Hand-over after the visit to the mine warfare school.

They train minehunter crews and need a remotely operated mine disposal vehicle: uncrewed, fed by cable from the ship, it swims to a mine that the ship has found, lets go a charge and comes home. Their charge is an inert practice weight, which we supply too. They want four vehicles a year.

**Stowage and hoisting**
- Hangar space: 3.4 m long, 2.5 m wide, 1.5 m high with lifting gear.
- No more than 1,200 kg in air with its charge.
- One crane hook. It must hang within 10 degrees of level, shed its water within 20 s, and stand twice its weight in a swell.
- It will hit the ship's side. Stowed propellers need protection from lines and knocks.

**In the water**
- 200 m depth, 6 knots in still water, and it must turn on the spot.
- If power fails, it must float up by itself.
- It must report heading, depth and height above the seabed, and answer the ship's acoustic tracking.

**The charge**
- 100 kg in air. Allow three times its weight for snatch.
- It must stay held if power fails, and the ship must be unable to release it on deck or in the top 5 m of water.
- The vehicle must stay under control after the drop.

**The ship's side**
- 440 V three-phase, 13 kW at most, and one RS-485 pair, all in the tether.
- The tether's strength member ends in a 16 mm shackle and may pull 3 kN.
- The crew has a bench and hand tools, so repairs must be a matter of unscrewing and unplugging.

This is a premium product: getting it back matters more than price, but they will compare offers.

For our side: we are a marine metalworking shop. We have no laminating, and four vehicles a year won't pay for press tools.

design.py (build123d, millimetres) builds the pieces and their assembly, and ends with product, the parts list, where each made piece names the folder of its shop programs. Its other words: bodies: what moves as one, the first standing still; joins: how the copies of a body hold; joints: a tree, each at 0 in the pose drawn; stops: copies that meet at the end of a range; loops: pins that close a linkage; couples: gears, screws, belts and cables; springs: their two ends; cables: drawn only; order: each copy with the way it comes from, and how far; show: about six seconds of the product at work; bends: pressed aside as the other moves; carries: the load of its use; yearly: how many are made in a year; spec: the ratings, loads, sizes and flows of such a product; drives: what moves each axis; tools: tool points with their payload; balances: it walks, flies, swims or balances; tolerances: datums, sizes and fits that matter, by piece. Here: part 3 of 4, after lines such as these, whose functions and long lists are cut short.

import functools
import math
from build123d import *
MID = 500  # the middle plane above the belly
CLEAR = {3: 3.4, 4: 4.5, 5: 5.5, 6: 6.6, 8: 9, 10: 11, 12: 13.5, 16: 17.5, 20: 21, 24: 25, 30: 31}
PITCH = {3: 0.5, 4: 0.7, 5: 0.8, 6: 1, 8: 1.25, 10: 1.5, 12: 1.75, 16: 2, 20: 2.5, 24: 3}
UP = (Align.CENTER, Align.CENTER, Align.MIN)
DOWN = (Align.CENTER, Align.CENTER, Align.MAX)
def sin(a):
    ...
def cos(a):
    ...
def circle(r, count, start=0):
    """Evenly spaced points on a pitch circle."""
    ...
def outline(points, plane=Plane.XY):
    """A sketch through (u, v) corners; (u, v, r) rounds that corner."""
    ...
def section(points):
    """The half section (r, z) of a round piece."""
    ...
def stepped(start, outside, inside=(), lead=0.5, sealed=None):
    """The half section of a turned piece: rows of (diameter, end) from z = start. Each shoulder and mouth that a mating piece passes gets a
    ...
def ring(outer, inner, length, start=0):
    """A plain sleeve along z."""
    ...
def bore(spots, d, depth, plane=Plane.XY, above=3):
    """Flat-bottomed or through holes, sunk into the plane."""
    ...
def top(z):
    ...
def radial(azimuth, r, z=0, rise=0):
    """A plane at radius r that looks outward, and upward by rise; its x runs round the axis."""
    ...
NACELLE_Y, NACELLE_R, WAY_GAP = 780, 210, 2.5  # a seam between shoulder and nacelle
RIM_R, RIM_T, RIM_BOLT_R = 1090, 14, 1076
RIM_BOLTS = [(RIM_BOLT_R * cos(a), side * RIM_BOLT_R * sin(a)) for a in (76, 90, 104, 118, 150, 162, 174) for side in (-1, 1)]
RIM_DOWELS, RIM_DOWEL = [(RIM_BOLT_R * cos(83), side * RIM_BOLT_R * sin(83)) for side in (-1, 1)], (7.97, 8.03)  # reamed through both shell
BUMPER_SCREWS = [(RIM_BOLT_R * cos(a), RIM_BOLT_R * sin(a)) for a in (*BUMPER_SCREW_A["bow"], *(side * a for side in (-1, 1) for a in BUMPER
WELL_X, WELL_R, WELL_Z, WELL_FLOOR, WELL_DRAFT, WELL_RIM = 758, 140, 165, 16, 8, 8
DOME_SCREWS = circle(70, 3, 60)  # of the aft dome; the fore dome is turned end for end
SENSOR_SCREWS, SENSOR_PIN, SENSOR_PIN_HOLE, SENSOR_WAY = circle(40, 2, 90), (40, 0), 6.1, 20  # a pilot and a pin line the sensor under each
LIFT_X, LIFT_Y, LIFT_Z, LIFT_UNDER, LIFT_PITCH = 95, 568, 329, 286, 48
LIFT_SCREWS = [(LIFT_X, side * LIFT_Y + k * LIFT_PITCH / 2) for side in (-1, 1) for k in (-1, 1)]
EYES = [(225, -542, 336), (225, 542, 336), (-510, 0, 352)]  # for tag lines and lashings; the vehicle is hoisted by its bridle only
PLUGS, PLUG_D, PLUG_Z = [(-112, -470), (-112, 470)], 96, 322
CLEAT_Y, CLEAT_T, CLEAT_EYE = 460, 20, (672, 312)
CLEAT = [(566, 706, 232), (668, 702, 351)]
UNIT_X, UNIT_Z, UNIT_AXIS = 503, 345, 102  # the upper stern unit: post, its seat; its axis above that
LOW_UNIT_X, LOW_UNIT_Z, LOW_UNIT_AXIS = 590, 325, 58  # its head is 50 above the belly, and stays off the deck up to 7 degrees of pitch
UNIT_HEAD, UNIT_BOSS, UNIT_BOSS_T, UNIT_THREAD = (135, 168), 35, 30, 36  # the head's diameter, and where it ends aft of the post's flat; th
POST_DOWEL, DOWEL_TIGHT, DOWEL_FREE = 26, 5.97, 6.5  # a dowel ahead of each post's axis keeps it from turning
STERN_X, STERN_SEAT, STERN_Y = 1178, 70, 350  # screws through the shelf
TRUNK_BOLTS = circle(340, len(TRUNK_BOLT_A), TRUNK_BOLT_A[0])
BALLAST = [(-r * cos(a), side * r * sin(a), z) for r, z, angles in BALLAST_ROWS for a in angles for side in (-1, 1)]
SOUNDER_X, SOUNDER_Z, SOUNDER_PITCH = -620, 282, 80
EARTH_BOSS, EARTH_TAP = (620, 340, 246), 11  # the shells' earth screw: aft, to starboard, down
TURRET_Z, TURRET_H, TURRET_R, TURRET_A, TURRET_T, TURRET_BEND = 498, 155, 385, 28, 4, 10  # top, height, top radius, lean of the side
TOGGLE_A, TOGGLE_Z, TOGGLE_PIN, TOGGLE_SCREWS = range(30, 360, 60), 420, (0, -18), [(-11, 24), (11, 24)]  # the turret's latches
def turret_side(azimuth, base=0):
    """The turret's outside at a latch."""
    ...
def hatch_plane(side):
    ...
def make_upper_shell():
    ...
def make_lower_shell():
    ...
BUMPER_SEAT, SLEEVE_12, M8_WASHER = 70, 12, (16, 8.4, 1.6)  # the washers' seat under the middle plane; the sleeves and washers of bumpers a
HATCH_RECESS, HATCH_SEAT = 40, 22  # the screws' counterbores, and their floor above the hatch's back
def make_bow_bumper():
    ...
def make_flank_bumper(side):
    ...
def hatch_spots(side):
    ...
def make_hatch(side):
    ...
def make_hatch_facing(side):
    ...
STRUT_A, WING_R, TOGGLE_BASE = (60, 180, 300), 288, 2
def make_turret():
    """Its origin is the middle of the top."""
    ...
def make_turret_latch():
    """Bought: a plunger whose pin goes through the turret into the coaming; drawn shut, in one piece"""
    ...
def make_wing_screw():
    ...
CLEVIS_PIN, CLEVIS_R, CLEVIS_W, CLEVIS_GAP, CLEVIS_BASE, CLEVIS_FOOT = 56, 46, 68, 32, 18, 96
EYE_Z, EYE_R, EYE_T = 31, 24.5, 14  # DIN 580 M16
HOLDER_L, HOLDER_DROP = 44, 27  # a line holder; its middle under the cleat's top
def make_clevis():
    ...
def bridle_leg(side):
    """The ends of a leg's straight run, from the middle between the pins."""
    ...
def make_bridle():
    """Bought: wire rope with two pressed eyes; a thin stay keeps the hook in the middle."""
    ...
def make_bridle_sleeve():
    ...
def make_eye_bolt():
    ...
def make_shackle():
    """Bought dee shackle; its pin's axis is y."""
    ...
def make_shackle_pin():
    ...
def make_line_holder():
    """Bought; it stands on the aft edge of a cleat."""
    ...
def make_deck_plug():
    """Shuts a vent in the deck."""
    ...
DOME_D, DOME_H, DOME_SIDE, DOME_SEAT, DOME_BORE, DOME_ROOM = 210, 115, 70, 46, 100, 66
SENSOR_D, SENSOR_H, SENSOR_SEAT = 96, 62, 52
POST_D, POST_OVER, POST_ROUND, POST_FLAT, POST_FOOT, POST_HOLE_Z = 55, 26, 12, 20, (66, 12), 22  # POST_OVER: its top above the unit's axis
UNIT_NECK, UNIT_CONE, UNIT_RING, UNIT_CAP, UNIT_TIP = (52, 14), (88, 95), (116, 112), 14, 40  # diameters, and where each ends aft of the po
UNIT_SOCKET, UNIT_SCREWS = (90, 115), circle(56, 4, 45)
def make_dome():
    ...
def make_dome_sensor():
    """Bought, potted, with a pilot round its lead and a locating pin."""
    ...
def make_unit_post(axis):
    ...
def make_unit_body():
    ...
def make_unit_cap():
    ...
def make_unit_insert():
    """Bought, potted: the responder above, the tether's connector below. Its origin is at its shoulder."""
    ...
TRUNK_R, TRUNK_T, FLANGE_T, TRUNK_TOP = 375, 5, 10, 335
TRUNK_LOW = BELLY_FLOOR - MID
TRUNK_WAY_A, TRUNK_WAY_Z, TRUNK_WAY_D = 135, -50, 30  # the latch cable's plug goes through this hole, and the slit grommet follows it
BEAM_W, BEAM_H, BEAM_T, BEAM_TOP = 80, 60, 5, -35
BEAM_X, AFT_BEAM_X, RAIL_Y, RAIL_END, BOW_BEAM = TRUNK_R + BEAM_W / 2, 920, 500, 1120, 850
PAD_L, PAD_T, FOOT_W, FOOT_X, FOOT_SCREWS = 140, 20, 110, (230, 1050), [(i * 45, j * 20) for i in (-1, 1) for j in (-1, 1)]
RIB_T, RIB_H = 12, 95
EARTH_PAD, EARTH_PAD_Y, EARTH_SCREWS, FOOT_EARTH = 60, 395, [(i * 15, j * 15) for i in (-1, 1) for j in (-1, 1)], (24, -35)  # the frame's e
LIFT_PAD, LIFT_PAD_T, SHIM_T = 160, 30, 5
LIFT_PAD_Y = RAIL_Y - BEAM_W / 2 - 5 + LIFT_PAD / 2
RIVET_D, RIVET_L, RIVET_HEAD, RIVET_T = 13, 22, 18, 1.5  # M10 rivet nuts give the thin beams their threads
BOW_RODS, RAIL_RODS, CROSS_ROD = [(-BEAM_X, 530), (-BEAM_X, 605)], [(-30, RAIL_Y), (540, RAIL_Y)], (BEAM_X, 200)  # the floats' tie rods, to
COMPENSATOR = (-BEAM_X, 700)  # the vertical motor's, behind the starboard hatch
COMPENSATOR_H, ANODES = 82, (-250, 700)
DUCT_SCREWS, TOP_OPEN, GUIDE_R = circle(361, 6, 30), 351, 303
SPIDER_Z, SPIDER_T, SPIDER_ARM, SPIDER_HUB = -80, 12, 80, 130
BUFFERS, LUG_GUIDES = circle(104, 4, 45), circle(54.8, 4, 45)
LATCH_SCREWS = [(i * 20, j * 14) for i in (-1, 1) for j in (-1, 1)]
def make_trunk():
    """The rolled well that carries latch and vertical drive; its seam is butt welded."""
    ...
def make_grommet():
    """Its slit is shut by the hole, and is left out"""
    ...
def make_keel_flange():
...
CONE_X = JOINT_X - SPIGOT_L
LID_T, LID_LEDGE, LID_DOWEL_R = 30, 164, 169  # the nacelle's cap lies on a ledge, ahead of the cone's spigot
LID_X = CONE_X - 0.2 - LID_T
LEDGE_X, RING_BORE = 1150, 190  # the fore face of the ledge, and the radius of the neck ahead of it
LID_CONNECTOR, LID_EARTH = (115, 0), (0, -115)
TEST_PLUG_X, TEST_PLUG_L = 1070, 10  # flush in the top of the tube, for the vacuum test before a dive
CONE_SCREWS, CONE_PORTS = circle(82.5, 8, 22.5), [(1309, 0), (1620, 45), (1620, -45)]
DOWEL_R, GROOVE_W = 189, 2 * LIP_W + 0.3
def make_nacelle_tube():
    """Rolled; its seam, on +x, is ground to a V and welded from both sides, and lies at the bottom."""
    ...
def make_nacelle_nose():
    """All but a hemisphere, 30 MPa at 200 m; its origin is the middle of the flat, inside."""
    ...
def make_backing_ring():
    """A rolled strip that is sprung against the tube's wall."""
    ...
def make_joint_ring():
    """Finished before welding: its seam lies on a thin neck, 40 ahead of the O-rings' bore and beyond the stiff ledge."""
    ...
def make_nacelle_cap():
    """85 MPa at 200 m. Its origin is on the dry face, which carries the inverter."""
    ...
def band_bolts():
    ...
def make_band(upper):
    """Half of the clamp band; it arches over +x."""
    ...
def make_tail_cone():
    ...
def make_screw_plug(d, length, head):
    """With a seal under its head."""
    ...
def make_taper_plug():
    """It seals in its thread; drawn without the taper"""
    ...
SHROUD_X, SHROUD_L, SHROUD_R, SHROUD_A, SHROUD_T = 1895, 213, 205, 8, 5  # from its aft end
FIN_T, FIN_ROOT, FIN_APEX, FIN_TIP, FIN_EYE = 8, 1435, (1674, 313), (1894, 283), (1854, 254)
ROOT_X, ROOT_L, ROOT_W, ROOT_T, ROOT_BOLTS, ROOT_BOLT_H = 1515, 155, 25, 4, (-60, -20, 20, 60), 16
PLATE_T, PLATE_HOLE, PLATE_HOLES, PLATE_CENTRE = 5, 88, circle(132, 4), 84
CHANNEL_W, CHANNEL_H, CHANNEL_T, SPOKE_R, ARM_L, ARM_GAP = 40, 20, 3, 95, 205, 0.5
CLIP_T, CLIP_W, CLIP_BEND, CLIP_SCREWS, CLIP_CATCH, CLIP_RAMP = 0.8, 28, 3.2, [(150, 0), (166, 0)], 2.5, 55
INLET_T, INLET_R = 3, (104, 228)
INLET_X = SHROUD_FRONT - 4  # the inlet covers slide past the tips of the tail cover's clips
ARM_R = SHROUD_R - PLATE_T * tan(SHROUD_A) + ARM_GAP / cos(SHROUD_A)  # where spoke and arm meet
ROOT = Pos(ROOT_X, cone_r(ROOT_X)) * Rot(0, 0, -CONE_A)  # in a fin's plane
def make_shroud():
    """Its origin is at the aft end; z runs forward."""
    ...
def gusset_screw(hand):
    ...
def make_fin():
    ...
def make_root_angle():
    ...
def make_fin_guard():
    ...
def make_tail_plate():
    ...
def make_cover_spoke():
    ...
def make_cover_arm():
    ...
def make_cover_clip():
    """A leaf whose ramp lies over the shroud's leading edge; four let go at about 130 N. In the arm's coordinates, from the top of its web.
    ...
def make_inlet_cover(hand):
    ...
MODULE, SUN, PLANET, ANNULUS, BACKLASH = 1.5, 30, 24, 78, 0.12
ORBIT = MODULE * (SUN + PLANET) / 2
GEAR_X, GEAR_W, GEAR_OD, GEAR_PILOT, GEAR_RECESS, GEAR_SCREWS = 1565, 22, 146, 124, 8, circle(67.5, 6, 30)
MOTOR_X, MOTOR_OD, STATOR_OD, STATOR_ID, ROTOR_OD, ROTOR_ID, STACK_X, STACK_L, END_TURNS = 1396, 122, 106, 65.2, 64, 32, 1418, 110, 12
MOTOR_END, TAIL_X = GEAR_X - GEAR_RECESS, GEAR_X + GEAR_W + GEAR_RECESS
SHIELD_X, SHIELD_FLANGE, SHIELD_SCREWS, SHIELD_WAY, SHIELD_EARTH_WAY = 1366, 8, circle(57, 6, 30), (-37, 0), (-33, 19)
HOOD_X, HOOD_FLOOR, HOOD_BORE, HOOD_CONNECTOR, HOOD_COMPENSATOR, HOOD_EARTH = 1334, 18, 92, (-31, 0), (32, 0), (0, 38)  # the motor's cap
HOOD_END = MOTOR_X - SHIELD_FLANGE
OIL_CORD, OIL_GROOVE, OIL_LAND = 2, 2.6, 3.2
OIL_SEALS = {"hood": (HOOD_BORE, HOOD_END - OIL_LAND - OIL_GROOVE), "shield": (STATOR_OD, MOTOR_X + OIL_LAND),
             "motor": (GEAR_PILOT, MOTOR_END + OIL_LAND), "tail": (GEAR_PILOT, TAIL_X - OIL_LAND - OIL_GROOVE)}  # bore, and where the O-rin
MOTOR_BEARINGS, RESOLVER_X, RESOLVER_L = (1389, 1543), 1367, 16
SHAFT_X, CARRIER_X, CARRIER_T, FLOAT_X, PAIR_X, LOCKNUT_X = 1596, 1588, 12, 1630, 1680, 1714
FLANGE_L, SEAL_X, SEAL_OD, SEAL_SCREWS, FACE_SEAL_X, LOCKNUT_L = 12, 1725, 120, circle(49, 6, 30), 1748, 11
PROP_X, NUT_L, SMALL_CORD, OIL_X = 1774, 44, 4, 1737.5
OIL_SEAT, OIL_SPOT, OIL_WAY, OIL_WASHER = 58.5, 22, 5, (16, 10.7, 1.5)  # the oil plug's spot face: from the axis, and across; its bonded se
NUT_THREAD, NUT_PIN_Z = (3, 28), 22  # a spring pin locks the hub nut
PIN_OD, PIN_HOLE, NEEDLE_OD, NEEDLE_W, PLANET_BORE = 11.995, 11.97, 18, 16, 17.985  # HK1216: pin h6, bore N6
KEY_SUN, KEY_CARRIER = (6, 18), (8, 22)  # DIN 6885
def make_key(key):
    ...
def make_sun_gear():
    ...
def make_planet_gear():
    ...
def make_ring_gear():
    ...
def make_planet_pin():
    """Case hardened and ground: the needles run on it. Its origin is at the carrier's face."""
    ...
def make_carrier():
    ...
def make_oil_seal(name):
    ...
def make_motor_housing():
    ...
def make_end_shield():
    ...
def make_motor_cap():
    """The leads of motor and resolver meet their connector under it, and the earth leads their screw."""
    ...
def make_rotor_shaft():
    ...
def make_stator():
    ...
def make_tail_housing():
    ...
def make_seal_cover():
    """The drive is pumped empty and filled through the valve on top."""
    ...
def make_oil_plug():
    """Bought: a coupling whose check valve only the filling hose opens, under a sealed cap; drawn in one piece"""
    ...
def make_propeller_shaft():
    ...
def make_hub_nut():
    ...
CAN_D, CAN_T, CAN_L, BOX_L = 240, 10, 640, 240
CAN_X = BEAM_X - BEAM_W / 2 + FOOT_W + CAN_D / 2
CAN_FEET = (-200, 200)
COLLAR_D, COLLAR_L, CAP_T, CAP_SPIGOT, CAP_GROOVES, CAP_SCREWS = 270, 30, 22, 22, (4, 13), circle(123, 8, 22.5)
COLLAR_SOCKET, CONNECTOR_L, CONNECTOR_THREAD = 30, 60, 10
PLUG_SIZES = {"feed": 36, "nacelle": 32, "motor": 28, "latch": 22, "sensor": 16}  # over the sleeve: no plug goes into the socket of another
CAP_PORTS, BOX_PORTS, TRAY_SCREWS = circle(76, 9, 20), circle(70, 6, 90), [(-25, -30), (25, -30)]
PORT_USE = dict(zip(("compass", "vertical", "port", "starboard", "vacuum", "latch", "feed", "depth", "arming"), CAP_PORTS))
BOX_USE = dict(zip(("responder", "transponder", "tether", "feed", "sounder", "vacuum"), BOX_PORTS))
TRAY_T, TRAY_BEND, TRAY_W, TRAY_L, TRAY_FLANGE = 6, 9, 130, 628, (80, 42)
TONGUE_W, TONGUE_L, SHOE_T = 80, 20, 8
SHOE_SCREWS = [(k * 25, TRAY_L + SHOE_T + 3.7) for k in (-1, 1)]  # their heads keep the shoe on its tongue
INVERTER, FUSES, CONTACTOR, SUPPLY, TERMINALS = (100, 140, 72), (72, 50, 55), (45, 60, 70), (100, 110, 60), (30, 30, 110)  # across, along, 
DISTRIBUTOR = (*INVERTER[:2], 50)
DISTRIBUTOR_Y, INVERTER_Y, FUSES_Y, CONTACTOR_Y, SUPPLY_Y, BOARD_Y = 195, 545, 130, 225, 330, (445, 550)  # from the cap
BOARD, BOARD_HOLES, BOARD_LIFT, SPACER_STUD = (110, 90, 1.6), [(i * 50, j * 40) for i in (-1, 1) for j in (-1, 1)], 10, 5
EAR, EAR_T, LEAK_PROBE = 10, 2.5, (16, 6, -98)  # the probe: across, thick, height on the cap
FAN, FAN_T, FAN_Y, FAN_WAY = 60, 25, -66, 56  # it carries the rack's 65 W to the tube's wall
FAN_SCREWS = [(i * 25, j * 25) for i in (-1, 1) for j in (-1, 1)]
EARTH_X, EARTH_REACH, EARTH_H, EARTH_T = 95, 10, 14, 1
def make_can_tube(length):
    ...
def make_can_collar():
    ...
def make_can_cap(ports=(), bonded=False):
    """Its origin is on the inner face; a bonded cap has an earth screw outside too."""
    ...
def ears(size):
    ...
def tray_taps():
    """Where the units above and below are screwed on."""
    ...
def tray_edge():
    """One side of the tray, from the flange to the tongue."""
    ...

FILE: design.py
def mirrored(half):
    return outline(half + [(-x, *rest) for x, *rest in half[::-1]])


def make_tray():
    """y runs away from the cap; the flange is folded down."""
    t, (width, drop) = TRAY_T, TRAY_FLANGE
    with BuildPart() as tray:
        extrude(outline([(0, -drop), (t, -drop), (t, 0, TRAY_BEND), (30, 0), (30, t), (0, t, TRAY_BEND + t)], Plane.YZ), width / 2, both=True)
        extrude(mirrored(tray_edge()), t)
        holes = bore(sum(tray_taps(), SHOE_SCREWS), 4, t + 1, top(t)) + bore([(u, y + v) for y in BOARD_Y for u, v in BOARD_HOLES], 3, t + 1, top(t))
        add(holes + bore(TRAY_SCREWS, CLEAR[6], t + 1, Plane.XZ), mode=Mode.SUBTRACT)
    return tray.part


def make_rack_shoe():
    """Slides in the tube and carries the tray's far end."""
    with BuildPart() as shoe:
        with BuildSketch():
            Circle(CAN_D / 2 - CAN_T - 1.5)
            with Locations((0, TRAY_T / 2)):
                Rectangle(TONGUE_W + 0.4, TRAY_T + 0.3, mode=Mode.SUBTRACT)
            with Locations((0, FAN_Y)):
                Circle(FAN_WAY / 2, mode=Mode.SUBTRACT)
                with Locations(FAN_SCREWS):
                    Circle(CLEAR[4] / 2, mode=Mode.SUBTRACT)
            with PolarLocations(68, 2, 45, 180):
                Circle(FAN_WAY / 2, mode=Mode.SUBTRACT)
        extrude(amount=SHOE_T)
    return shoe.part


def make_fan():
    """Bought; drawn without its rotor"""
    with BuildPart() as fan:
        with BuildSketch():
            RectangleRounded(FAN, FAN, 4)
            Circle(FAN_WAY / 2, mode=Mode.SUBTRACT)
            Circle(14)
            Rectangle(FAN_WAY + 1, 4)
            with Locations(FAN_SCREWS):
                Circle(CLEAR[4] / 2, mode=Mode.SUBTRACT)
        extrude(amount=FAN_T)
    return fan.part


def make_earth_terminal():
    """Bought: a ring terminal with its barrel bent up."""
    with BuildPart() as terminal:
        with BuildSketch():
            SlotCenterPoint((-EARTH_REACH / 2, 0), (0, 0), 10)
            Circle(CLEAR[5] / 2, mode=Mode.SUBTRACT)
        extrude(amount=EARTH_T)
        with Locations((-EARTH_REACH, 0)):
            Cylinder(3, EARTH_H, align=UP)
    return terminal.part


def make_rack_unit(size, along=False):
    """A bought unit on a base with two ears."""
    width, length, height = size
    spots = ears(size) if along else [(k * (width + EAR) / 2, 0) for k in (-1, 1)]
    with BuildPart() as unit:
        Box(width, length, height, align=UP)
        chamfer(unit.edges().group_by(Axis.Z)[-1].filter_by(Axis.Y), height / 6)
        with Locations(spots):
            Box(EAR, EAR, EAR_T, align=UP)
            Cylinder(CLEAR[4] / 2, EAR_T, align=UP, mode=Mode.SUBTRACT)
    return unit.part


def make_terminal_block():
    with BuildPart() as block:
        Box(*TERMINALS, align=UP)
        Box(66, 76, TRAY_T, align=UP)
        add(bore([(x, -y) for x, y in TRAY_SCREWS], CLEAR[6], TRAY_T + 1, top(TRAY_T)), mode=Mode.SUBTRACT)
    return block.part


def make_board():
    with BuildPart() as board:
        with BuildSketch():
            Rectangle(*BOARD[:2])
            with Locations(BOARD_HOLES):
                Circle(1.6, mode=Mode.SUBTRACT)
        extrude(amount=BOARD[2])
    return board.part


def make_board_spacer():
    with BuildPart() as spacer:
        with BuildSketch():
            RegularPolygon(2.75, 6, major_radius=False)
        extrude(amount=BOARD_LIFT)
        Cylinder(1.5, SPACER_STUD, align=DOWN)
        add(bore([(0, 0)], 3, 7, top(BOARD_LIFT)), mode=Mode.SUBTRACT)
    return spacer.part


def make_bulkhead_unit(rows):
    """A bought unit with a hexagon, and an O-ring at its M20 x 1.5 stud; rows of (diameter, end) give its body."""
    with BuildPart() as part:
        revolve(stepped(-CONNECTOR_THREAD, [(20, 0), *rows], lead=0), Axis.Z)
        with BuildSketch():
            RegularPolygon(13.5, 6, major_radius=False)
        extrude(amount=10)
    return part.part


def make_connector(service):
    """The bulkhead half and its cable's keyed plug, drawn mated under the locking sleeve"""
    d = PLUG_SIZES[service]
    return make_bulkhead_unit([(d - 6, 14), (d, 42), (round(0.6 * d), CONNECTOR_L)])


def make_gland():
    return make_bulkhead_unit([(22, 14), (25, 32), (16, CONNECTOR_L)])


def make_pressure_sensor():
    return make_bulkhead_unit([(22, 30)])


# ---------------------------------------------------------------- standard parts
HEADS = {3: (5.5, 2.5), 4: (7, 3), 5: (8.5, 4), 6: (10, 5), 8: (13, 6), 10: (16, 8), 12: (18, 10), 16: (24, 14)}  # ISO 4762: head, key
BUTTONS = {3: (5.7, 1.65, 2), 4: (7.6, 2.2, 2.5)}  # ISO 7380: head, its height, key


def make_screw(d, length):
    head, key = HEADS[d]
    with BuildPart() as screw:
        Cylinder(d / 2, length, align=DOWN)
        Cylinder(head / 2, d, align=UP)
        with BuildSketch(top(d)):
            RegularPolygon(key / 2, 6, major_radius=False)
        extrude(amount=-0.55 * d, mode=Mode.SUBTRACT)
    return screw.part


def make_button_screw(d, length):
    head, height, key = BUTTONS[d]
    with BuildPart() as screw:
        revolve(section([(0, -length), (d / 2, -length), (d / 2, 0), (head / 2, 0), (head / 2, 0.3 * height), (key * 0.65, height), (0, height)]), Axis.Z)
        with BuildSketch(top(height)):
            RegularPolygon(key / 2, 6, major_radius=False)
        extrude(amount=-0.6 * height, mode=Mode.SUBTRACT)
    return screw.part


def make_nut(d, flats, height, collar=0):
    with BuildPart() as nut:
        with BuildSketch():
            RegularPolygon(flats / 2, 6, major_radius=False)
        extrude(amount=height - collar)
        Cylinder(0.47 * flats, height, align=UP)
        Cylinder(d / 2, height, align=UP, mode=Mode.SUBTRACT)
    return nut.part


def make_bolt(d, length, flats, height):
    with BuildPart() as bolt:
        with BuildSketch():
            RegularPolygon(flats / 2, 6, major_radius=False)
        extrude(amount=height)
        Cylinder(d / 2, length, align=DOWN)
    return bolt.part


def make_pin(d, length):
    with BuildPart() as pin:
        revolve(stepped(0, [(d, length)], lead=d / 10), Axis.Z)
    return pin.part


def make_bearing_ring(size, outer):
    """A ring of a ball bearing of (bore, outside, width), with half of the balls' room."""
    bore_d, outside, width = size
    land = bore_d + 0.32 * (outside - bore_d)
    track = [(land, width / 4), (land + 6, 3 * width / 4), (land, width)]
    gap = [(d + 0.1, z + dz) for (d, z), dz in zip(track, (-0.03, 0.03, 0))]
    with BuildPart() as part:
        revolve(stepped(0, [(outside, width)], gap, 0) if outer else stepped(0, track, [(bore_d, width)], 0), Axis.Z)
    return part.part


def make_o_ring(inner, cord):
    with BuildPart() as part:
        Torus((inner + cord) / 2, cord / 2)
    return part.part


# ---------------------------------------------------------------- where everything stands
SIDES = (-1, 1)  # port, starboard
HULL = Pos(0, 0, MID)
FLIP = Rot(180, 0, 0)
BELLY_UP = HULL * FLIP


def frame(origin, x, z):
    return Location(Plane(origin, x_dir=x, z_dir=z))


def at(z):
    return Pos(0, 0, z)


def on(places, spots, z=0, turn=Location()):
    """A pattern of spots at height z in each of the places."""
    return [place * Pos(*spot, z) * turn for place in places for spot in spots]


def then(places, *steps):
    return [place * step for place in places for step in steps]


def turns(*angles):
    return [Rot(0, 0, a) for a in angles]


NACELLES = [HULL * frame((0, side * NACELLE_Y, 0), (0, 0, 1), (1, 0, 0)) for side in SIDES]
MERIDIAN = frame((0, 0, 0), (0, 0, 1), (0, 1, 0))  # x aft, y outward
FINS = then(then(NACELLES, *turns(0, 90, 180, 270)), MERIDIAN)
GUARDS = [FINS[1], FINS[7]]
ROOTS = then(FINS, *[ROOT * Pos(x, ROOT_BOLT_H) for x in ROOT_BOLTS])
CORNERS = then(then(NACELLES, *turns(45, 135, 225, 315)), Pos(ARM_R, 0, SHROUD_X + PLATE_T))
ARMS = then(CORNERS, frame((0, 0, 0), (sin(SHROUD_A), 0, -cos(SHROUD_A)), (cos(SHROUD_A), 0, sin(SHROUD_A))))
INLETS = then(NACELLES, *[Rot(0, 0, a) * at(INLET_X) * FLIP for a in (0, 180)])
GUSSETS = {hand: then(INLETS, frame((r, hand * (FIN_T / 2 + INLET_T), INLET_X - x), (1, 0, 0), (0, hand, 0))) for hand in (1, -1) for x, r in [gusset_screw(hand)]}
BANDS = then(NACELLES, at(JOINT_X))
PLANETS = then(NACELLES, *[turn * Pos(ORBIT, 0, CARRIER_X) for turn in turns(0, 120, 240)])
CROSS = Rot(0, 90, 0)
HATCHES = [HULL * Location(hatch_plane(side)) for side in SIDES]
WELLS = [HULL * turn * Pos(WELL_X, 0, WELL_Z) for turn in turns(180, 0)]
POSTS = [HULL * Pos(UNIT_X, 0, UNIT_Z), BELLY_UP * Pos(LOW_UNIT_X, 0, LOW_UNIT_Z)]
UNITS = [post * Pos(POST_FLAT, 0, axis) * CROSS for post, axis in zip(POSTS, (UNIT_AXIS, LOW_UNIT_AXIS))]
CLEAT_EDGE = Vector(CLEAT[1][1] - CLEAT[0][1], 0, CLEAT[1][2] - CLEAT[0][2])
HOLDERS = [HULL * frame((CLEAT[1][1], side * CLEAT_Y, CLEAT[1][2]), CLEAT_EDGE, (CLEAT_EDGE.Z, 0, -CLEAT_EDGE.X)) * Pos(-HOLDER_DROP, 0) for side in SIDES]
CLEVISES = [HULL * Pos(LIFT_X, side * LIFT_Y, LIFT_Z) for side in SIDES]
BRIDLE = HULL * Pos(LIFT_X, 0, LIFT_Z + CLEVIS_PIN)
SLEEVES = [BRIDLE * Location(Plane(neck, z_dir=knee - neck)) * at(9) for _, neck, knee in map(bridle_leg, SIDES)]
SHACKLE = HULL * Pos(EYES[2][0] - EYE_R + EYE_T / 2 + 8, 0, EYES[2][2] + EYE_Z) * Rot(0, -22, 0)
TOGGLES = [HULL * Location(turret_side(a)) for a in TOGGLE_A]
BEAMS = HULL * at(BEAM_TOP)
RAILS = [BEAMS * Pos(0, side * RAIL_Y) for side in SIDES]
NACELLE_PADS = [rail * Pos(x, 0) * Rot(0, 0, 90 - 90 * side) for rail, side in zip(RAILS, SIDES) for x in FOOT_X]
CAN_PADS = [BEAMS * Pos(-BEAM_X, y) * Rot(0, 0, 90) for y in CAN_FEET] + [BEAMS * Pos(BEAM_X, 0) * Rot(0, 0, -90)]
PADS = NACELLE_PADS + CAN_PADS
ANODE_SEATS = [HULL * frame((x, side * (RAIL_Y - BEAM_W / 2), BEAM_TOP - BEAM_H / 2), (1, 0, 0), (0, -side, 0)) for side in SIDES for x in ANODES]
CAN, BOX = (HULL * frame((x, 0, 0), (-1, 0, 0), (0, 1, 0)) for x in (-CAN_X, CAN_X))
END_FOR_END = Rot(0, 180, 0)
COLLARS = [can * turn * at(length / 2) for can, length in ((CAN, CAN_L), (BOX, BOX_L)) for turn in (Location(), END_FOR_END)]
CAPS = then(COLLARS, at(COLLAR_L - CAP_SPIGOT))
TRAY = CAPS[0] * frame((0, 0, 0), (1, 0, 0), (0, 1, 0))
BOARDS = [TRAY * Pos(0, y) * END_FOR_END for y in BOARD_Y]
GROMMET = HULL * Location(radial(TRUNK_WAY_A, TRUNK_R, TRUNK_WAY_Z))
LATCH = HULL * at(SPIDER_Z)
HOOKS = [LATCH * turn * frame((0, PIVOT_Y, PIVOT_Z), (0, 1, 0), (1, 0, 0)) for turn in turns(180, 0)]
LINKS = then(HOOKS, Pos(LINK_Y - PIVOT_Y, LINK_L / 2) * Rot(0, 0, 90))
PAYLOAD = LATCH * at(DUMMY_TOP)
FLOATS = lambda low, thick=FLOAT_T: [BEAMS * at(low + thick / 2) * turn for turn in (FLIP, Location())]
BOTH = lambda spots: [(x, side * y) for side in SIDES for x, y in spots]
LONG_RODS, DECK_RODS = BOTH(BOW_RODS), BOTH([*RAIL_RODS, CROSS_ROD])
FLOAT_SEATS = on([HULL], BOTH([RAIL_RODS[1], CROSS_ROD]), DECK_FLOAT_Z, FLIP) + on([HULL], LONG_RODS + DECK_RODS, DECK_FLOAT_Z + DECK_T) + on([BEAMS], LONG_RODS, -BEAM_H - FLOAT_T, FLIP)
RIVETS = on([BEAMS], [*DECK_RODS, COMPENSATOR]) + ANODE_SEATS
LIDS, HOODS = then(NACELLES, at(LID_X)), then(NACELLES, at(HOOD_X))
CAP_FACES = then(CAPS, at(CAP_SPIGOT + CAP_T))
ON_CAN, ON_BOX = ({use: face * Pos(*spot) for use, spot in uses.items()} for face, uses in zip(CAP_FACES[::2], (PORT_USE, BOX_USE)))
OIL_SEATS = then(NACELLES, Location(radial(0, OIL_SEAT, OIL_X)))
BILGE_PROBE = (-181, 0, LEDGE_X)  # on the joint ring, at the bottom of the nacelle
FAN_SEAT = CAPS[0] * Pos(0, FAN_Y, -TRAY_L)
FEET = then(PADS, Pos(0, (FOOT_W - BEAM_W) / 2, PAD_T + SHIM_T))
FRAME_EARTH = BEAMS * Pos(BEAM_X, EARTH_PAD_Y)
FRAME_BONDS = [FRAME_EARTH * Pos(x, y, PAD_T) * Rot(0, 0, 180 * (x > 0)) for x, y in EARTH_SCREWS]
BONDS = on(FEET[:4:2], [FOOT_EARTH], PAD_T, Rot(0, 0, 90)) + [CAP_FACES[2] * Pos(EARTH_X, 0), HULL * Pos(*EARTH_BOSS[:2], -EARTH_BOSS[2])]  # port and starboard nacelle, junction box, lower shell
EARTHS = on(CAPS[::2], [(EARTH_X, 0)], 0, FLIP) + on(LIDS, [LID_EARTH], 0, FLIP) + on(HOODS, [HOOD_EARTH], HOOD_FLOOR) + FRAME_BONDS + BONDS
SOUNDER = HULL * Pos(SOUNDER_X, 0, -SOUNDER_Z)
BALLAST_SEATS = [HULL * Pos(x, y, -z) for x, y, z in BALLAST]
TRIM_PADS = [BEAMS * Pos(x, y, -BEAM_H) * FLIP for x, y, _ in TRIM_STACKS]
TRIM_DISCS = [[place * at(PAD_T + k * TRIM_T) for k in range(count + 1)] for place, (_, _, count) in zip(TRIM_PADS, TRIM_STACKS)]  # the last of a stack is its washer's place
TRIM_ENDS = [stack[-1] for stack in TRIM_DISCS]
LIFT_MOTOR = HULL * at(MOUNT_Z + MOUNT_T)


def copies(piece, places):
    return [place * piece for place in places]


def oil_seals(*names):
    return aft(make_oil_seal(names[0]), *[OIL_SEALS[name][1] + OIL_GROOVE / 2 for name in names])


def aft(piece, *stations, turn=Location()):
    """Copies on both nacelles' axes."""
    return copies(piece, then(NACELLES, *[at(x) * turn for x in stations]))


if __name__ == "__main__":
    screw = functools.cache(make_screw)
    assembly = Compound(children=[
        HULL * make_upper_shell(),  # Upper shell-1
        BELLY_UP * make_lower_shell(),  # Lower shell-1
        *copies(screw(8, 25), on([HULL], RIM_BOLTS, RIM_T)),  # Rim screw
        *copies(make_pin(8, 24), on([HULL], RIM_DOWELS, -13)),  # Rim dowel
        *copies(screw(10, 90), on([HULL], [(STERN_X, 0)], STERN_SEAT) + on([BELLY_UP], [(STERN_X, STERN_Y), (STERN_X, -STERN_Y)], STERN_SEAT)),  # Stern screw

        HULL * make_bow_bumper(),  # Bow bumper-1
        HULL * make_flank_bumper(-1),  # Port flank bumper-1
        HULL * make_flank_bumper(1),  # Starboard flank bumper-1
        *copies(ring(SLEEVE_12, M8_WASHER[1], BUMPER_SEAT - RIM_T), on([HULL], BUMPER_SCREWS, -BUMPER_SEAT)),  # Bumper sleeve
        *copies(ring(*M8_WASHER), on([HULL], BUMPER_SCREWS, -BUMPER_SEAT, FLIP)),  # Bumper washer
        *copies(screw(8, 70), on([HULL], BUMPER_SCREWS, -BUMPER_SEAT - M8_WASHER[2], FLIP)),  # Bumper screw
        HATCHES[0] * make_hatch(-1),  # Port hatch-1
        HATCHES[1] * make_hatch(1),  # Starboard hatch-1
        HATCHES[0] * make_hatch_facing(-1),  # Port hatch facing-1
        HATCHES[1] * make_hatch_facing(1),  # Starboard hatch facing-1
        *copies(screw(8, 35), [place for hatch, side in zip(HATCHES, SIDES) for place in on([hatch], hatch_spots(side), HATCH_SEAT)]),  # Hatch screw
        HULL * at(TURRET_Z) * make_turret(),  # Turret-1
        *copies(make_turret_latch(), TOGGLES),  # Turret latch
        *copies(make_button_screw(4, 6), on(TOGGLES, TOGGLE_SCREWS, TOGGLE_BASE)),  # Turret latch screw with thread lock
        *copies(make_wing_screw(), on([HULL], circle(WING_R, 3, STRUT_A[0]), TURRET_Z)),  # Wing screw
        *copies(make_clevis(), CLEVISES),  # Lifting clevis
        *copies(screw(16, 90), on([HULL], LIFT_SCREWS, LIFT_Z + CLEVIS_BASE)),  # Clevis screw
        *copies(make_bolt(20, 100, 30, 12.5), then(CLEVISES, at(CLEVIS_PIN) * CROSS * at(CLEVIS_W / 2))),  # Bridle bolt
        *copies(make_nut(20, 30, 24, 6), then(CLEVISES, at(CLEVIS_PIN) * CROSS * FLIP * at(CLEVIS_W / 2))),  # Bridle nut
        BRIDLE * make_bridle(),  # Bridle-1
        SLEEVES[0] * make_bridle_sleeve(),  # Port bridle sleeve-1
        SLEEVES[1] * make_bridle_sleeve(),  # Starboard bridle sleeve-1
        *copies(make_eye_bolt(), [HULL * Pos(x, y, z) * Rot(0, 0, 90 if y else 0) for x, y, z in EYES]),  # Eye bolt
        SHACKLE * make_shackle(),  # Shackle-1
        SHACKLE * Rot(90, 0, 0) * at(32) * make_shackle_pin(),  # Shackle pin-1
        *copies(make_deck_plug(), on([HULL], PLUGS, PLUG_Z)),  # Deck plug
        *copies(make_line_holder(), HOLDERS),  # Line holder
        *copies(make_dome(), WELLS),  # Dome
        *copies(ring(SLEEVE_12, M8_WASHER[1], DOME_SEAT), on(WELLS, DOME_SCREWS)),  # Dome sleeve
        *copies(ring(*M8_WASHER), on(WELLS, DOME_SCREWS, DOME_SEAT)),  # Dome washer
        *copies(screw(8, 60), on(WELLS, DOME_SCREWS, DOME_SEAT + M8_WASHER[2])),  # Dome screw
        WELLS[0] * make_dome_sensor(),  # Compass-1
        WELLS[1] * make_dome_sensor(),  # Transponder-1
        *copies(screw(6, 65), on(WELLS, SENSOR_SCREWS, SENSOR_SEAT)),  # Sensor screw
        POSTS[0] * make_unit_post(UNIT_AXIS),  # Unit post-1
        POSTS[1] * make_unit_post(LOW_UNIT_AXIS),  # Lower unit post-1
        *copies(make_pin(6, 16), on(POSTS, [(-POST_DOWEL, 0)], -8)),  # Post dowel
        *copies(make_nut(UNIT_THREAD, 55, 18), then(POSTS, at(-UNIT_BOSS_T) * FLIP)),  # Unit post nut
        *copies(make_unit_body(), UNITS),  # Unit body
        *copies(make_unit_cap(), then(UNITS, at(UNIT_HEAD[1]))),  # Unit cap
        *copies(screw(6, 20), on(UNITS, UNIT_SCREWS, UNIT_HEAD[1] + UNIT_CAP - 6)),  # Unit cap screw
        UNITS[0] * at(UNIT_HEAD[1]) * make_unit_insert(),  # Responder-1
        UNITS[1] * at(UNIT_HEAD[1]) * make_unit_insert(),  # Tether connector-1

        HULL * at(TRUNK_LOW + FLANGE_T) * make_trunk(),  # Trunk-1
        GROMMET * make_grommet(),  # Trunk grommet-1
        HULL * at(TRUNK_LOW) * make_keel_flange(),  # Keel flange-1
        HULL * at(TRUNK_TOP - FLANGE_T) * make_top_flange(),  # Top flange-1
        *copies(screw(10, 25), on([HULL], TRUNK_BOLTS, TRUNK_LOW + FLANGE_T)),  # Keel screw
        LATCH * at(-SPIDER_T) * make_spider(),  # Latch spider-1
        BEAMS * Pos(-BEAM_X, -BOW_BEAM) * Rot(0, 0, 90) * make_bow_beam(),  # Bow beam-1
        *copies(make_cross_beam(), [BEAMS * Pos(x, BEAM_W / 2 - RAIL_Y) * Rot(0, 0, 90) for x in (BEAM_X, AFT_BEAM_X)]),  # Cross beam
        *copies(make_rail(), then(RAILS, Pos(-TRUNK_R, 0))),  # Rail
        *copies(make_lift_post(), then(RAILS, frame((LIFT_X + BEAM_H / 2, 0, 0), (0, 0, 1), (1, 0, 0)))),  # Lift post
        *copies(make_lift_pad(), [HULL * Pos(LIFT_X, side * LIFT_PAD_Y, LIFT_UNDER - SHIM_T - LIFT_PAD_T) * Rot(0, 0, 90 * side) for side in SIDES]),  # Lift pad
        *copies(make_lift_shim(), on([HULL], BOTH([(LIFT_X, LIFT_Y)]), LIFT_UNDER - SHIM_T)),  # Lift shim
        *copies(make_foot_pad(), PADS),  # Foot pad
        *copies(make_foot_shim(), then(PADS, at(PAD_T))),  # Foot shim
        *copies(make_foot(), FEET),  # Foot
        FRAME_EARTH * make_earth_pad(),  # Earth pad-1
        *copies(screw(12, 40), on(PADS, FOOT_SCREWS, 2 * PAD_T + SHIM_T)),  # Foot screw
        *copies(make_foot_rib(), then(NACELLE_PADS, frame((-RIB_T / 2, NACELLE_Y - RAIL_Y, -BEAM_TOP), (0, 1, 0), (1, 0, 0)))),  # Foot rib
        *copies(make_rivet_nut(), RIVETS),  # Rivet nut
        *copies(make_compensator(), on([BEAMS], [COMPENSATOR], RIVET_T) + on(HOODS, [HOOD_COMPENSATOR], 0, FLIP)),  # Oil compensator
        *copies(make_anode(), then(ANODE_SEATS, at(RIVET_T))),  # Anode
        *copies(screw(10, 35), then(ANODE_SEATS, at(RIVET_T + 12))),  # Anode screw
        *copies(make_ballast_weight(), BALLAST_SEATS),  # Ballast weight
        *copies(ring(*M12_WASHER), then(BALLAST_SEATS, at(BALLAST_SEAT))),  # Ballast washer
        *copies(screw(12, 110), then(BALLAST_SEATS, at(BALLAST_SEAT + M12_WASHER[2]))),  # Ballast screw
        *copies(make_trim_pad(), TRIM_PADS),  # Trim pad
        *copies(make_pin(12, TRIM_STUD), then(TRIM_PADS, at(PAD_T - TRIM_GRIP))),  # Trim stud
        *copies(make_trim_weight(), [place for stack in TRIM_DISCS for place in stack[:-1]]),  # Trim weight
        *copies(ring(*M12_WASHER), TRIM_ENDS),  # Trim washer
        *copies(make_nut(12, 18, 14.4, 3.6), then(TRIM_ENDS, at(M12_WASHER[2]))),  # Trim nut
        *copies(make_bow_float(), FLOATS(0) + FLOATS(FLOAT_T)),  # Bow float
        *copies(make_nose_float(), FLOATS(-BEAM_H, BEAM_H)),  # Nose float
        *copies(make_keel_float(), FLOATS(-BEAM_H - FLOAT_T)),  # Keel float
        *copies(make_brow_float(), FLOATS(2 * FLOAT_T, BROW_T)),  # Brow float
        *copies(make_fore_float(), FLOATS(2 * FLOAT_T + BROW_T, FORE_T)),  # Fore float
        *copies(make_fore_crown_float(), FLOATS(2 * FLOAT_T + DECK_T, CROWN_T)),  # Fore crown float
        *copies(make_aft_float(), FLOATS(2 * FLOAT_T, DECK_T)),  # Aft float
        *copies(make_aft_crown_float(), FLOATS(2 * FLOAT_T + DECK_T, CROWN_T)),  # Aft crown float
        *copies(make_pin(10, rod_length(ROD_DEPTH)), on([BEAMS], DECK_RODS, -ROD_DEPTH)),  # Deck tie rod
        *copies(make_pin(10, rod_length(ROD_DROP)), on([BEAMS], LONG_RODS, -ROD_DROP)),  # Long tie rod
        *copies(ring(*WASHER), FLOAT_SEATS),  # Float washer
        *copies(make_nut(10, 16, 11.4, 3), then(FLOAT_SEATS, at(WASHER[2]))),  # Float nut
        SOUNDER * make_sounder(),  # Altitude sounder-1
        *copies(screw(6, 16), on([SOUNDER], [(0, k * SOUNDER_PITCH / 2) for k in SIDES], 6)),  # Sounder screw

        LATCH * make_latch_body(),  # Latch body-1
        *copies(screw(8, 25), on([LATCH], LATCH_SCREWS, -SPIDER_T, FLIP)),  # Latch screw
        LATCH * at(LATCH_H) * make_latch_sleeve(),  # Latch sleeve-1
        LATCH * at(LATCH_ROOF) * make_latch_rod(),  # Latch rod-1
        *copies(make_latch_hook(), then(HOOKS, at(-HOOK_T / 2))),  # Latch hook
        *copies(make_hook_spacer(), then(HOOKS, at(HOOK_T / 2 + 0.1), FLIP * at(HOOK_T / 2 + 0.1))),  # Hook spacer
        *copies(make_pin(PIVOT_D, 55), then(HOOKS, at(-27.5))),  # Hook pivot
        *copies(make_latch_link(), then(LINKS, at(HOOK_T / 2 + 0.15), FLIP * at(HOOK_T / 2 + 0.15))),  # Latch link
        *copies(make_pin(PIN_D, 22), on(LINKS, [(k * LINK_L / 2, 0) for k in SIDES], -11)),  # Link pin
        LATCH * at(LATCH_H) * make_latch_spring(),  # Latch spring-1
        LATCH * at(COLLAR_Z) * make_spring_collar(),  # Spring collar-1
        *copies(make_latch_pillar(), on([LATCH], PILLARS, LATCH_H)),  # Latch pillar
        LATCH * at(LATCH_H + PILLAR_H) * make_actuator_case(),  # Latch actuator-1
        LATCH * at(COLLAR_Z + COLLAR_T) * make_actuator_ram(),  # Latch actuator ram-1
        *copies(screw(8, 120), on([LATCH], PILLARS, LATCH_H + PILLAR_H + ACTUATOR_FLANGE)),  # Actuator screw
        LATCH * Pos(*SWITCH_AT, LATCH_ROOF + SWITCH_GAP) * make_proximity_switch(),  # Latch position switch-1
        LATCH * Pos(*SWITCH_AT, LATCH_H) * make_nut(8, 13, 4),  # Switch nut-1
        *copies(make_buffer(), on([LATCH], BUFFERS, -SPIDER_T, FLIP)),  # Payload buffer
        *copies(make_lug_guide(), on([LATCH], LUG_GUIDES, -SPIDER_T, FLIP)),  # Lug guide
        *copies(screw(8, 40), on([LATCH], LUG_GUIDES, -SPIDER_T - LUG_GUIDE[2], FLIP)),  # Lug guide screw with thread lock
        PAYLOAD * make_payload_lug(),  # Payload lug-1
        PAYLOAD * at(-DUMMY_H) * make_dummy_payload(),  # Dummy payload-1
        PAYLOAD * at(-DUMMY_H) * make_dummy_filling(),  # Dummy filling-1

        HULL * at(DUCT_TOP - DUCT_H) * make_duct(),  # Duct-1
        HULL * at(DUCT_TOP) * make_duct_seal(),  # Duct seal-1
        *copies(screw(8, 16), on([HULL], DUCT_SCREWS, DUCT_TOP)),  # Duct screw with thread lock
        *copies(make_strut(), [HULL * turn * Pos(0, STRUT_T / 2, DUCT_TOP) * Rot(90, 0, 0) for turn in turns(*STRUT_A)]),  # Motor strut
        HULL * at(MOUNT_Z) * make_motor_mount(),  # Motor mount-1
        LIFT_MOTOR * make_vertical_motor(),  # Vertical motor-1
        HULL * at(LIFT_PROP_Z) * make_vertical_motor_shaft(),  # Vertical motor shaft-1
        *copies(screw(8, 25), on([HULL], MOUNT_SCREWS, MOUNT_Z, FLIP)),  # Vertical motor screw
        HULL * at(LIFT_PROP_Z) * make_vertical_propeller(),  # Vertical propeller-1
        *copies(make_pin(6, 60), then([HULL * at(LIFT_PROP_Z + LIFT_HUB_L - 10), *then(NACELLES, at(PROP_X + SHEAR_Z))], CROSS * at(-30))),  # Shear pin

        *aft(make_nacelle_tube(), TUBE_X, turn=Rot(0, 0, 180)),  # Nacelle tube
        *aft(make_taper_plug(), TEST_PLUG_X, turn=Location(radial(0, NACELLE_R))),  # Nacelle test plug
        *aft(make_nacelle_nose(), TUBE_X - NOSE_DEPTH),  # Nacelle nose
        *aft(make_backing_ring(), TUBE_X - BACKING[0] / 2),  # Backing ring
        *aft(make_joint_ring(), RING_X),  # Joint ring
        *copies(make_nacelle_cap(), LIDS),  # Nacelle cap
        *aft(make_o_ring(2 * SPIGOT_R - 8, BIG_CORD), *[LID_X + z + BIG_GROOVE_W / 2 for z in BIG_GROOVES]),  # Nacelle cap O-ring
        *copies(make_pin(6, 10), on(LIDS, [(LID_DOWEL_R, 0)], -5)),  # Nacelle cap dowel
        *copies(make_band(True), BANDS),  # Upper band
        *copies(make_band(False), then(BANDS, Rot(0, 0, 180))),  # Lower band
        *copies(screw(6, 35), on(then(BANDS, Location(radial(0, BAND_SEAT))), band_bolts())),  # Band screw
        *aft(make_tail_cone(), CONE_X),  # Tail cone
        *copies(make_pin(6, 10), on(BANDS, [(DOWEL_R, 0)], -5)),  # Cone dowel
        *copies(make_root_angle(), then(FINS, ROOT * at(FIN_T / 2), ROOT * END_FOR_END * at(FIN_T / 2))),  # Root angle
        *copies(make_fin(), then(FINS, at(-FIN_T / 2))),  # Fin
        *copies(screw(6, 25), then(ROOTS, at(FIN_T / 2 + ROOT_T))),  # Fin screw
        *copies(make_nut(6, 10, 7, 1.8), then(ROOTS, FLIP * at(FIN_T / 2 + ROOT_T))),  # Fin nut
        *aft(make_shroud(), SHROUD_X, turn=FLIP),  # Shroud
        *copies(make_fin_guard(), GUARDS),  # Fin guard
        *copies(make_inlet_cover(1), INLETS),  # Right inlet cover
        *copies(make_inlet_cover(-1), INLETS),  # Left inlet cover
        *copies(screw(6, 10), GUSSETS[1] + GUSSETS[-1]),  # Inlet cover screw
        *aft(make_tail_plate(), SHROUD_X),  # Tail plate
        *copies(make_cover_spoke(), then(CORNERS, Rot(0, 0, 180))),  # Cover spoke
        *copies(make_cover_arm(), ARMS),  # Cover arm
        *copies(make_cover_clip(), then(ARMS, at(CHANNEL_T))),  # Cover clip
        *copies(make_button_screw(3, 4), on(ARMS, CLIP_SCREWS, CHANNEL_T + CLIP_T)),  # Clip screw

        *aft(make_tail_housing(), TAIL_X),  # Tail housing
        *copies(screw(6, 25), on(NACELLES, CONE_SCREWS, CONE_END + FLANGE_L)),  # Tail housing screw
        *aft(make_seal_cover(), SEAL_X),  # Seal cover
        *aft(make_o_ring(67, 2.5), LOCKNUT_X + 4.575),  # Seal cover O-ring
        *copies(screw(6, 30), on(NACELLES, SEAL_SCREWS, FACE_SEAL_X - 5)),  # Seal cover screw
        *copies(ring(*OIL_WASHER), OIL_SEATS),  # Oil plug seal
        *copies(make_oil_plug(), then(OIL_SEATS, at(OIL_WASHER[2]))),  # Oil plug
        *aft(ring(48, 33, 8), FACE_SEAL_X),  # Face seal seat
        *aft(ring(48, 32, PROP_X - FACE_SEAL_X - 8), FACE_SEAL_X + 8),  # Face seal head
        *aft(make_propeller_shaft(), SHAFT_X),  # Propeller shaft
        *aft(make_bearing_ring((35, 72, 17), True), PAIR_X, PAIR_X + 17),  # Thrust bearing outer ring
        *aft(make_bearing_ring((35, 72, 17), False), PAIR_X, PAIR_X + 17),  # Thrust bearing inner ring
        *aft(ring(52, 35, LOCKNUT_L), LOCKNUT_X),  # Shaft locknut
        *aft(make_bearing_ring((35, 62, 14), True), FLOAT_X),  # Floating bearing outer ring
        *aft(make_bearing_ring((35, 62, 14), False), FLOAT_X),  # Floating bearing inner ring
        NACELLES[0] * at(PROP_X) * make_main_propeller(-1),  # Port propeller-1
        NACELLES[1] * at(PROP_X) * make_main_propeller(1),  # Starboard propeller-1
        *aft(make_hub_nut(), PROP_X + HUB_L),  # Hub nut
        *aft(make_pin(3, 50), PROP_X + HUB_L + NUT_PIN_Z, turn=CROSS * at(-25)),  # Hub nut pin
        *aft(make_carrier(), CARRIER_X),  # Planet carrier
        *copies(make_key(KEY_CARRIER), then(NACELLES, Location(radial(0, 10.5, (CARRIER_X + CARRIER_T + FLOAT_X) / 2)))),  # Carrier key
        *aft(ring(37, 28.6, 1.5), CARRIER_X + CARRIER_T - 1.5),  # Carrier circlip
        *copies(make_planet_pin(), PLANETS),  # Planet pin
        *copies(make_planet_gear(), then(PLANETS, at(-NEEDLE_W - 1.2) * Rot(0, 0, 180 / PLANET))),  # Planet gear
        *copies(ring(NEEDLE_OD, 12.025, NEEDLE_W), then(PLANETS, at(-NEEDLE_W - 1.2))),  # Needle bearing
        *copies(ring(26, PIN_OD + 0.1, 1), then(PLANETS, at(-1))),  # Planet thrust washer
        *aft(make_ring_gear(), MOTOR_END),  # Ring gear
        *oil_seals("motor", "tail"),  # Gear case O-ring
        *aft(make_sun_gear(), GEAR_X),  # Sun gear
        *copies(make_key(KEY_SUN), then(NACELLES, Location(radial(0, 6.5, GEAR_X + GEAR_W / 2)))),  # Sun key
        *aft(ring(26, 19, 1.2), GEAR_X + GEAR_W),  # Sun circlip
        *aft(make_motor_housing(), MOTOR_X),  # Motor housing
        *copies(screw(5, 60), on(NACELLES, GEAR_SCREWS, MOTOR_END - 12, FLIP)),  # Gear case screw
        *aft(make_stator(), STACK_X),  # Motor stator
        *aft(ring(ROTOR_OD, ROTOR_ID, STACK_L), STACK_X),  # Motor rotor
        *aft(make_rotor_shaft(), SHIELD_X),  # Rotor shaft
        *aft(make_bearing_ring((25, 52, 15), True), *MOTOR_BEARINGS),  # Motor bearing outer ring
        *aft(make_bearing_ring((25, 52, 15), False), *MOTOR_BEARINGS),  # Motor bearing inner ring
        *aft(ring(51, 44, 2), MOTOR_BEARINGS[0] - 2),  # Bearing wave spring
        *aft(make_end_shield(), SHIELD_X),  # End shield
        *oil_seals("shield"),  # End shield O-ring
        *copies(make_motor_cap(), HOODS),  # Motor cap
        *oil_seals("hood"),  # Motor cap O-ring
        *copies(screw(4, 25), on(NACELLES, SHIELD_SCREWS, HOOD_END - SHIELD_FLANGE, FLIP)),  # End shield screw
        *aft(ring(51.96, 27, RESOLVER_L), RESOLVER_X),  # Resolver stator
        *aft(ring(26, 15.04, RESOLVER_L), RESOLVER_X),  # Resolver rotor

        CAN * at(-CAN_L / 2) * make_can_tube(CAN_L),  # Electronics tube-1
        BOX * at(-BOX_L / 2) * make_can_tube(BOX_L),  # Junction tube-1
        *copies(make_can_collar(), COLLARS),  # Housing collar
        CAPS[0] * make_can_cap(CAP_PORTS),  # Electronics cap-1
        CAPS[2] * make_can_cap(BOX_PORTS, True),  # Junction cap-1
        *copies(make_can_cap(), CAPS[1::2]),  # Blank cap
        *copies(make_o_ring(CAN_D - 2 * CAN_T - 7, SMALL_CORD), then(CAPS, *[at(z + 2.5) for z in CAP_GROOVES])),  # Cap O-ring
        *copies(screw(8, 35), on(CAP_FACES, CAP_SCREWS)),  # Cap screw
        ON_BOX["tether"] * make_gland(),  # Tether gland-1
        ON_BOX["feed"] * make_connector("feed"),  # Feed outlet connector-1
        ON_CAN["feed"] * make_connector("feed"),  # Feed inlet connector-1
        *copies(make_connector("nacelle"), [ON_CAN["port"], ON_CAN["starboard"]]),  # Nacelle outlet connector
        *aft(make_connector("nacelle"), TUBE_X - NOSE_DEPTH - TUBE_T, turn=FLIP),  # Nacelle inlet connector
        *copies(make_connector("motor"), [ON_CAN["vertical"], *on(LIDS, [LID_CONNECTOR], LID_T)]),  # Motor outlet connector
        *copies(make_connector("motor"), on(HOODS, [HOOD_CONNECTOR], 0, FLIP)),  # Motor inlet connector
        ON_CAN["latch"] * make_connector("latch"),  # Latch connector-1
        *copies(make_connector("sensor"), [ON_CAN["compass"], *(ON_BOX[use] for use in ("responder", "transponder", "sounder"))]),  # Sensor connector
        ON_CAN["depth"] * make_pressure_sensor(),  # Depth gauge-1
        ON_CAN["arming"] * make_pressure_sensor(),  # Arming switch-1
        *copies(make_screw_plug(20, 14, 25), [ON_CAN["vacuum"], ON_BOX["vacuum"]]),  # Vacuum plug
        *copies(make_pin(*LEAK_PROBE[:2]), on(CAPS[::2], [(0, LEAK_PROBE[2])], 0, FLIP) + then(NACELLES, Pos(*BILGE_PROBE) * FLIP)),  # Leak probe
        TRAY * make_tray(),  # Rack tray-1
        *copies(screw(6, 16), on(CAPS[::2], TRAY_SCREWS, -TRAY_T, FLIP)),  # Rack screw with thread lock
        CAPS[0] * at(-TRAY_L - SHOE_T) * make_rack_shoe(),  # Rack shoe-1
        FAN_SEAT * make_fan(),  # Fan-1
        *copies(screw(4, 40), on([FAN_SEAT], FAN_SCREWS, FAN_T)),  # Fan screw
        *copies(make_nut(4, 7, 5, 1.5), on([FAN_SEAT], FAN_SCREWS, -SHOE_T, FLIP)),  # Fan nut
        *copies(make_earth_terminal(), EARTHS),  # Earth terminal

        *copies(screw(5, 10), then(EARTHS, at(EARTH_T))),  # Earth screw
        CAPS[2] * FLIP * make_terminal_block(),  # Terminal block-1
        *copies(make_rack_unit(INVERTER, True), [TRAY * Pos(0, INVERTER_Y, TRAY_T), *then(LIDS, FLIP)]),  # Motor inverter
        *copies(screw(4, 10), on(LIDS, ears(INVERTER), -EAR_T, FLIP)),  # Inverter screw
        TRAY * Pos(0, DISTRIBUTOR_Y, TRAY_T) * make_rack_unit(DISTRIBUTOR, True),  # Distribution block-1
        TRAY * Pos(0, FUSES_Y) * END_FOR_END * make_rack_unit(FUSES),  # Fuse block-1
        TRAY * Pos(0, CONTACTOR_Y) * END_FOR_END * make_rack_unit(CONTACTOR),  # Contactor-1
        TRAY * Pos(0, SUPPLY_Y) * END_FOR_END * make_rack_unit(SUPPLY),  # Power supply-1
        *copies(screw(4, 8), on([TRAY], tray_taps()[0], TRAY_T + EAR_T) + on([TRAY], tray_taps()[1], -EAR_T, FLIP) + on([TRAY], SHOE_SCREWS, TRAY_T)),  # Rack unit screw
        *copies(make_board_spacer(), on(BOARDS, BOARD_HOLES)),  # Board spacer
        BOARDS[0] * at(BOARD_LIFT) * make_board(),  # Driver board-1
        BOARDS[1] * at(BOARD_LIFT) * make_board(),  # Command board-1
        *copies(screw(3, 6), on(BOARDS, BOARD_HOLES, BOARD_LIFT + BOARD[2])),  # Board screw
    ])


# ---------------------------------------------------------------- product
YELLOW, GREY, BARE = "#f0b010 paint", "#55565a paint", "aluminium"
SHEET, BAR, CAST, STAINLESS, ALLOY, BRONZE, RUBBER, ACETAL = "aluminium 5052-H32", "aluminium 6061-T6", "aluminium A356", "stainless steel 316", "alloy steel 42CrMo4", "phosphor bronze", "rubber CR", "acetal (POM)"
PRIMER, ANODISED = "light grey paint", "dark grey anodised aluminium"
MADE = {
    (CAST, YELLOW): "Upper shell, Lower shell, Port hatch, Starboard hatch, Tail cone, Port propeller, Starboard propeller",
    (RUBBER, "black rubber"): "Bow bumper, Port flank bumper, Starboard flank bumper, Port hatch facing, Starboard hatch facing, Fin guard",
    (SHEET, YELLOW): "Turret, Nacelle tube, Nacelle nose, Foot rib, Fin, Shroud",
    (SHEET, GREY): "Right inlet cover, Left inlet cover, Tail plate",
    (SHEET, PRIMER): "Trunk, Keel flange, Top flange, Latch spider, Duct, Motor strut, Motor mount",
    (SHEET, BARE): "Rack tray, Lift shim, Foot shim, Backing ring",
    (BAR, YELLOW): "Joint ring, Unit post, Lower unit post, Unit body, Unit cap, Root angle, Foot, Upper band, Lower band",
    (BAR, GREY): "Cover spoke, Cover arm",
    (BAR, PRIMER): "Bow beam, Cross beam, Rail, Lift post, Lift pad, Foot pad, Trim pad, Earth pad",
    (BAR, ANODISED): "Tail housing, Seal cover, Motor housing, End shield, Motor cap, Nacelle cap, Electronics tube, Junction tube, Housing collar, Electronics cap, Junction cap, Blank cap",
    (STAINLESS, YELLOW): "Lifting clevis",
    (STAINLESS, "stainless steel"): "Latch body, Latch rod, Latch hook, Latch link, Spring collar, Latch pillar, Lug guide, Propeller shaft, Ring gear",
    ("stainless steel 304", "stainless steel"): "Latch spring",
    ("stainless spring steel 301", "stainless steel"): "Cover clip",
    (ALLOY, "steel"): "Rotor shaft, Planet carrier",
    ("case-hardening steel 16MnCr5", "steel"): "Sun gear, Planet gear, Planet pin",
    (BRONZE, "bronze"): "Vertical propeller, Latch sleeve, Hook spacer, Payload lug",
    (ACETAL, "#f0b010 plastic"): "Dome",
    (ACETAL, "#6e1c14 plastic"): "Deck plug",
    (ACETAL, "#e6e2d6 plastic"): "Hub nut, Rack shoe",
    ("cast iron", YELLOW): "Dummy payload",
    ("foam", "#d8d2c0 plastic"): "Bow float, Nose float, Keel float, Brow float, Fore float, Fore crown float, Aft float, Aft crown float",
    ("FR4", "green"): "Driver board, Command board",
}
STANDARD = {  # all A4; screws with no lock nut go in with medium thread lock, but for those of the inlet covers and the earth
    "Rim screw": "ISO4762 M8x25", "Stern screw": "ISO4762 M10x90", "Hatch screw": "ISO4762 M8x35", "Turret latch screw with thread lock": "ISO7380 M4x6", "Clevis screw": "ISO4762 M16x90",
    "Bridle bolt": "ISO4017 M20x100", "Bridle nut": "ISO7040 M20", "Dome screw": "ISO4762 M8x60", "Dome washer": "ISO7089 M8", "Unit cap screw": "ISO4762 M6x20", "Keel screw": "ISO4762 M10x25",
    "Foot screw": "ISO4762 M12x40", "Anode screw": "ISO4762 M10x35", "Ballast screw": "ISO4762 M12x110", "Sounder screw": "ISO4762 M6x16", "Latch screw": "ISO4762 M8x25",
    "Hook pivot": "ISO2338 12x55", "Link pin": "ISO2338 8x22", "Actuator screw": "ISO4762 M8x120", "Duct screw with thread lock": "ISO4762 M8x16", "Vertical motor screw": "ISO4762 M8x25",
    "Band screw": "ISO4762 M6x35", "Cone dowel": "ISO2338 6x10", "Fin screw": "ISO4762 M6x25", "Fin nut": "ISO7040 M6", "Clip screw": "ISO7380 M3x4", "Tail housing screw": "ISO4762 M6x25",
    "Seal cover screw": "ISO4762 M6x30", "Gear case screw": "ISO4762 M5x60", "End shield screw": "ISO4762 M4x25", "Cap screw": "ISO4762 M8x35",
    "Rack screw with thread lock": "ISO4762 M6x16", "Rack unit screw": "ISO4762 M4x8", "Board screw": "ISO4762 M3x6", "Float nut": "ISO7040 M10",
    "Lug guide screw with thread lock": "ISO4762 M8x40", "Inlet cover screw": "ISO4762 M6x10", "Fan screw": "ISO4762 M4x40", "Fan nut": "ISO10511 M4", "Earth screw": "ISO4762 M5x10",
    "Rim dowel": "ISO2338 8x24", "Post dowel": "ISO2338 6x16", "Nacelle cap dowel": "ISO2338 6x10", "Ballast washer": "ISO7089 M12", "Trim washer": "ISO7089 M12", "Trim nut": "ISO7040 M12", "Inverter screw": "ISO4762 M4x10",
    "Bumper screw": "ISO4762 M8x70", "Bumper washer": "ISO7089 M8", "Sensor screw": "ISO4762 M6x65",
}
O_RINGS = {"Nacelle cap O-ring": "348x5", "Gear case O-ring": "121x2", "End shield O-ring": "103x2", "Motor cap O-ring": "89x2", "Seal cover O-ring": "67x2.5", "Cap O-ring": "213x4"}


def thread(d, start, end, male=True, pitch=None, spot=(0, 0)):
    return {"male": male, "d": d, "pitch": pitch or PITCH[d], "from": [*spot, start], "to": [*spot, end]}


def unit(name, finish, grams=None, *threads, material=None):
    return {"bought": name, "finish": finish, **({"grams": grams} if grams else {}), **({"threads": list(threads)} if threads else {}), **({"material": material} if material else {})}


def steel(name, finish="stainless steel", *threads):
    return unit(name, finish, None, *threads, material=STAINLESS)


def connector(service, contacts, grams):
    return unit(f"wet-mate bulkhead connector M20x1.5 with keyed plug and locking sleeve, size {PLUG_SIZES[service]}, {contacts}, 300 m", "black rubber", grams, thread(20, 0, -CONNECTOR_THREAD, pitch=1.5))


BRIDLE_UNIT = "lifting bridle, 316 wire rope 14 mm with sleeves, 3 t"
LATCH_UNIT = "subsea linear actuator 24 V 2.5 A 2500 N, 10 mm, back-drivable ball screw, with position encoder"
LIFT_UNIT = "oil-filled subsea brushless motor 440 V 1.5 kW 12 N m 1200 rpm with resolver and face seal"
MOTOR_UNIT = "frameless brushless motor 106 x 110, 440 V 4.8 kW 13 N m 3600 rpm, with thermistor"
PIECES = {name: {"folder": name.lower().replace(" ", "_"), "material": material, "finish": finish} for (material, finish), names in MADE.items() for name in names.split(", ")}
PIECES |= {name: {"bought": size, "material": STAINLESS, "finish": "stainless steel"} for name, size in STANDARD.items()} | {name: {"bought": f"ORING {size}", "material": "rubber NBR", "finish": "black rubber"} for name, size in O_RINGS.items()}
PIECES |= {
    "Turret latch": steel("plunger latch 316, pin 10", YELLOW),
    "Wing screw": steel("wing screw DIN 316 M6x16 A4", "stainless steel", thread(6, 0, -16)),
    "Bridle": unit(BRIDLE_UNIT, "stainless steel", 2200),
    "Port bridle sleeve": unit(BRIDLE_UNIT, "#b8281c plastic", 600),
    "Starboard bridle sleeve": unit(BRIDLE_UNIT, "#1d4a26 plastic", 600),
    "Eye bolt": steel("eye bolt DIN 580 M16 A4", YELLOW, thread(16, 0, -27)),
    "Shackle": steel("long dee shackle 16 mm A4, body", YELLOW, {**thread(16, 0, 0, False), "from": [0, 16, 0], "to": [0, 32, 0]}),
    "Shackle pin": steel("shackle pin M16 A4", YELLOW, thread(16, -46, -64)),
    "Dome sleeve": steel("spacer sleeve A4 12 x 8.4 x 46"),
    "Bumper sleeve": steel("spacer sleeve A4 12 x 8.4 x 56"),
    "Trunk grommet": unit("slit push-in grommet for an 8 cable and a 30 hole in a 5 wall, neoprene", "black rubber", material=RUBBER),
    "Duct seal": unit("hollow P-section seal, bulb 20, solid neoprene, cut to length", "black rubber", 560, material=RUBBER),
    "Line holder": unit("line holder 20 x 44, neoprene", "black rubber", material=RUBBER),
    "Leak probe": unit("self-adhesive leak probe with two electrodes", "black plastic", 3),
    "Compass": unit("potted subsea fluxgate compass 24 V 1 W, 300 m", "black plastic", 800),
    "Transponder": unit("potted acoustic transponder 24 V 5 W, 300 m", "black plastic", 900),
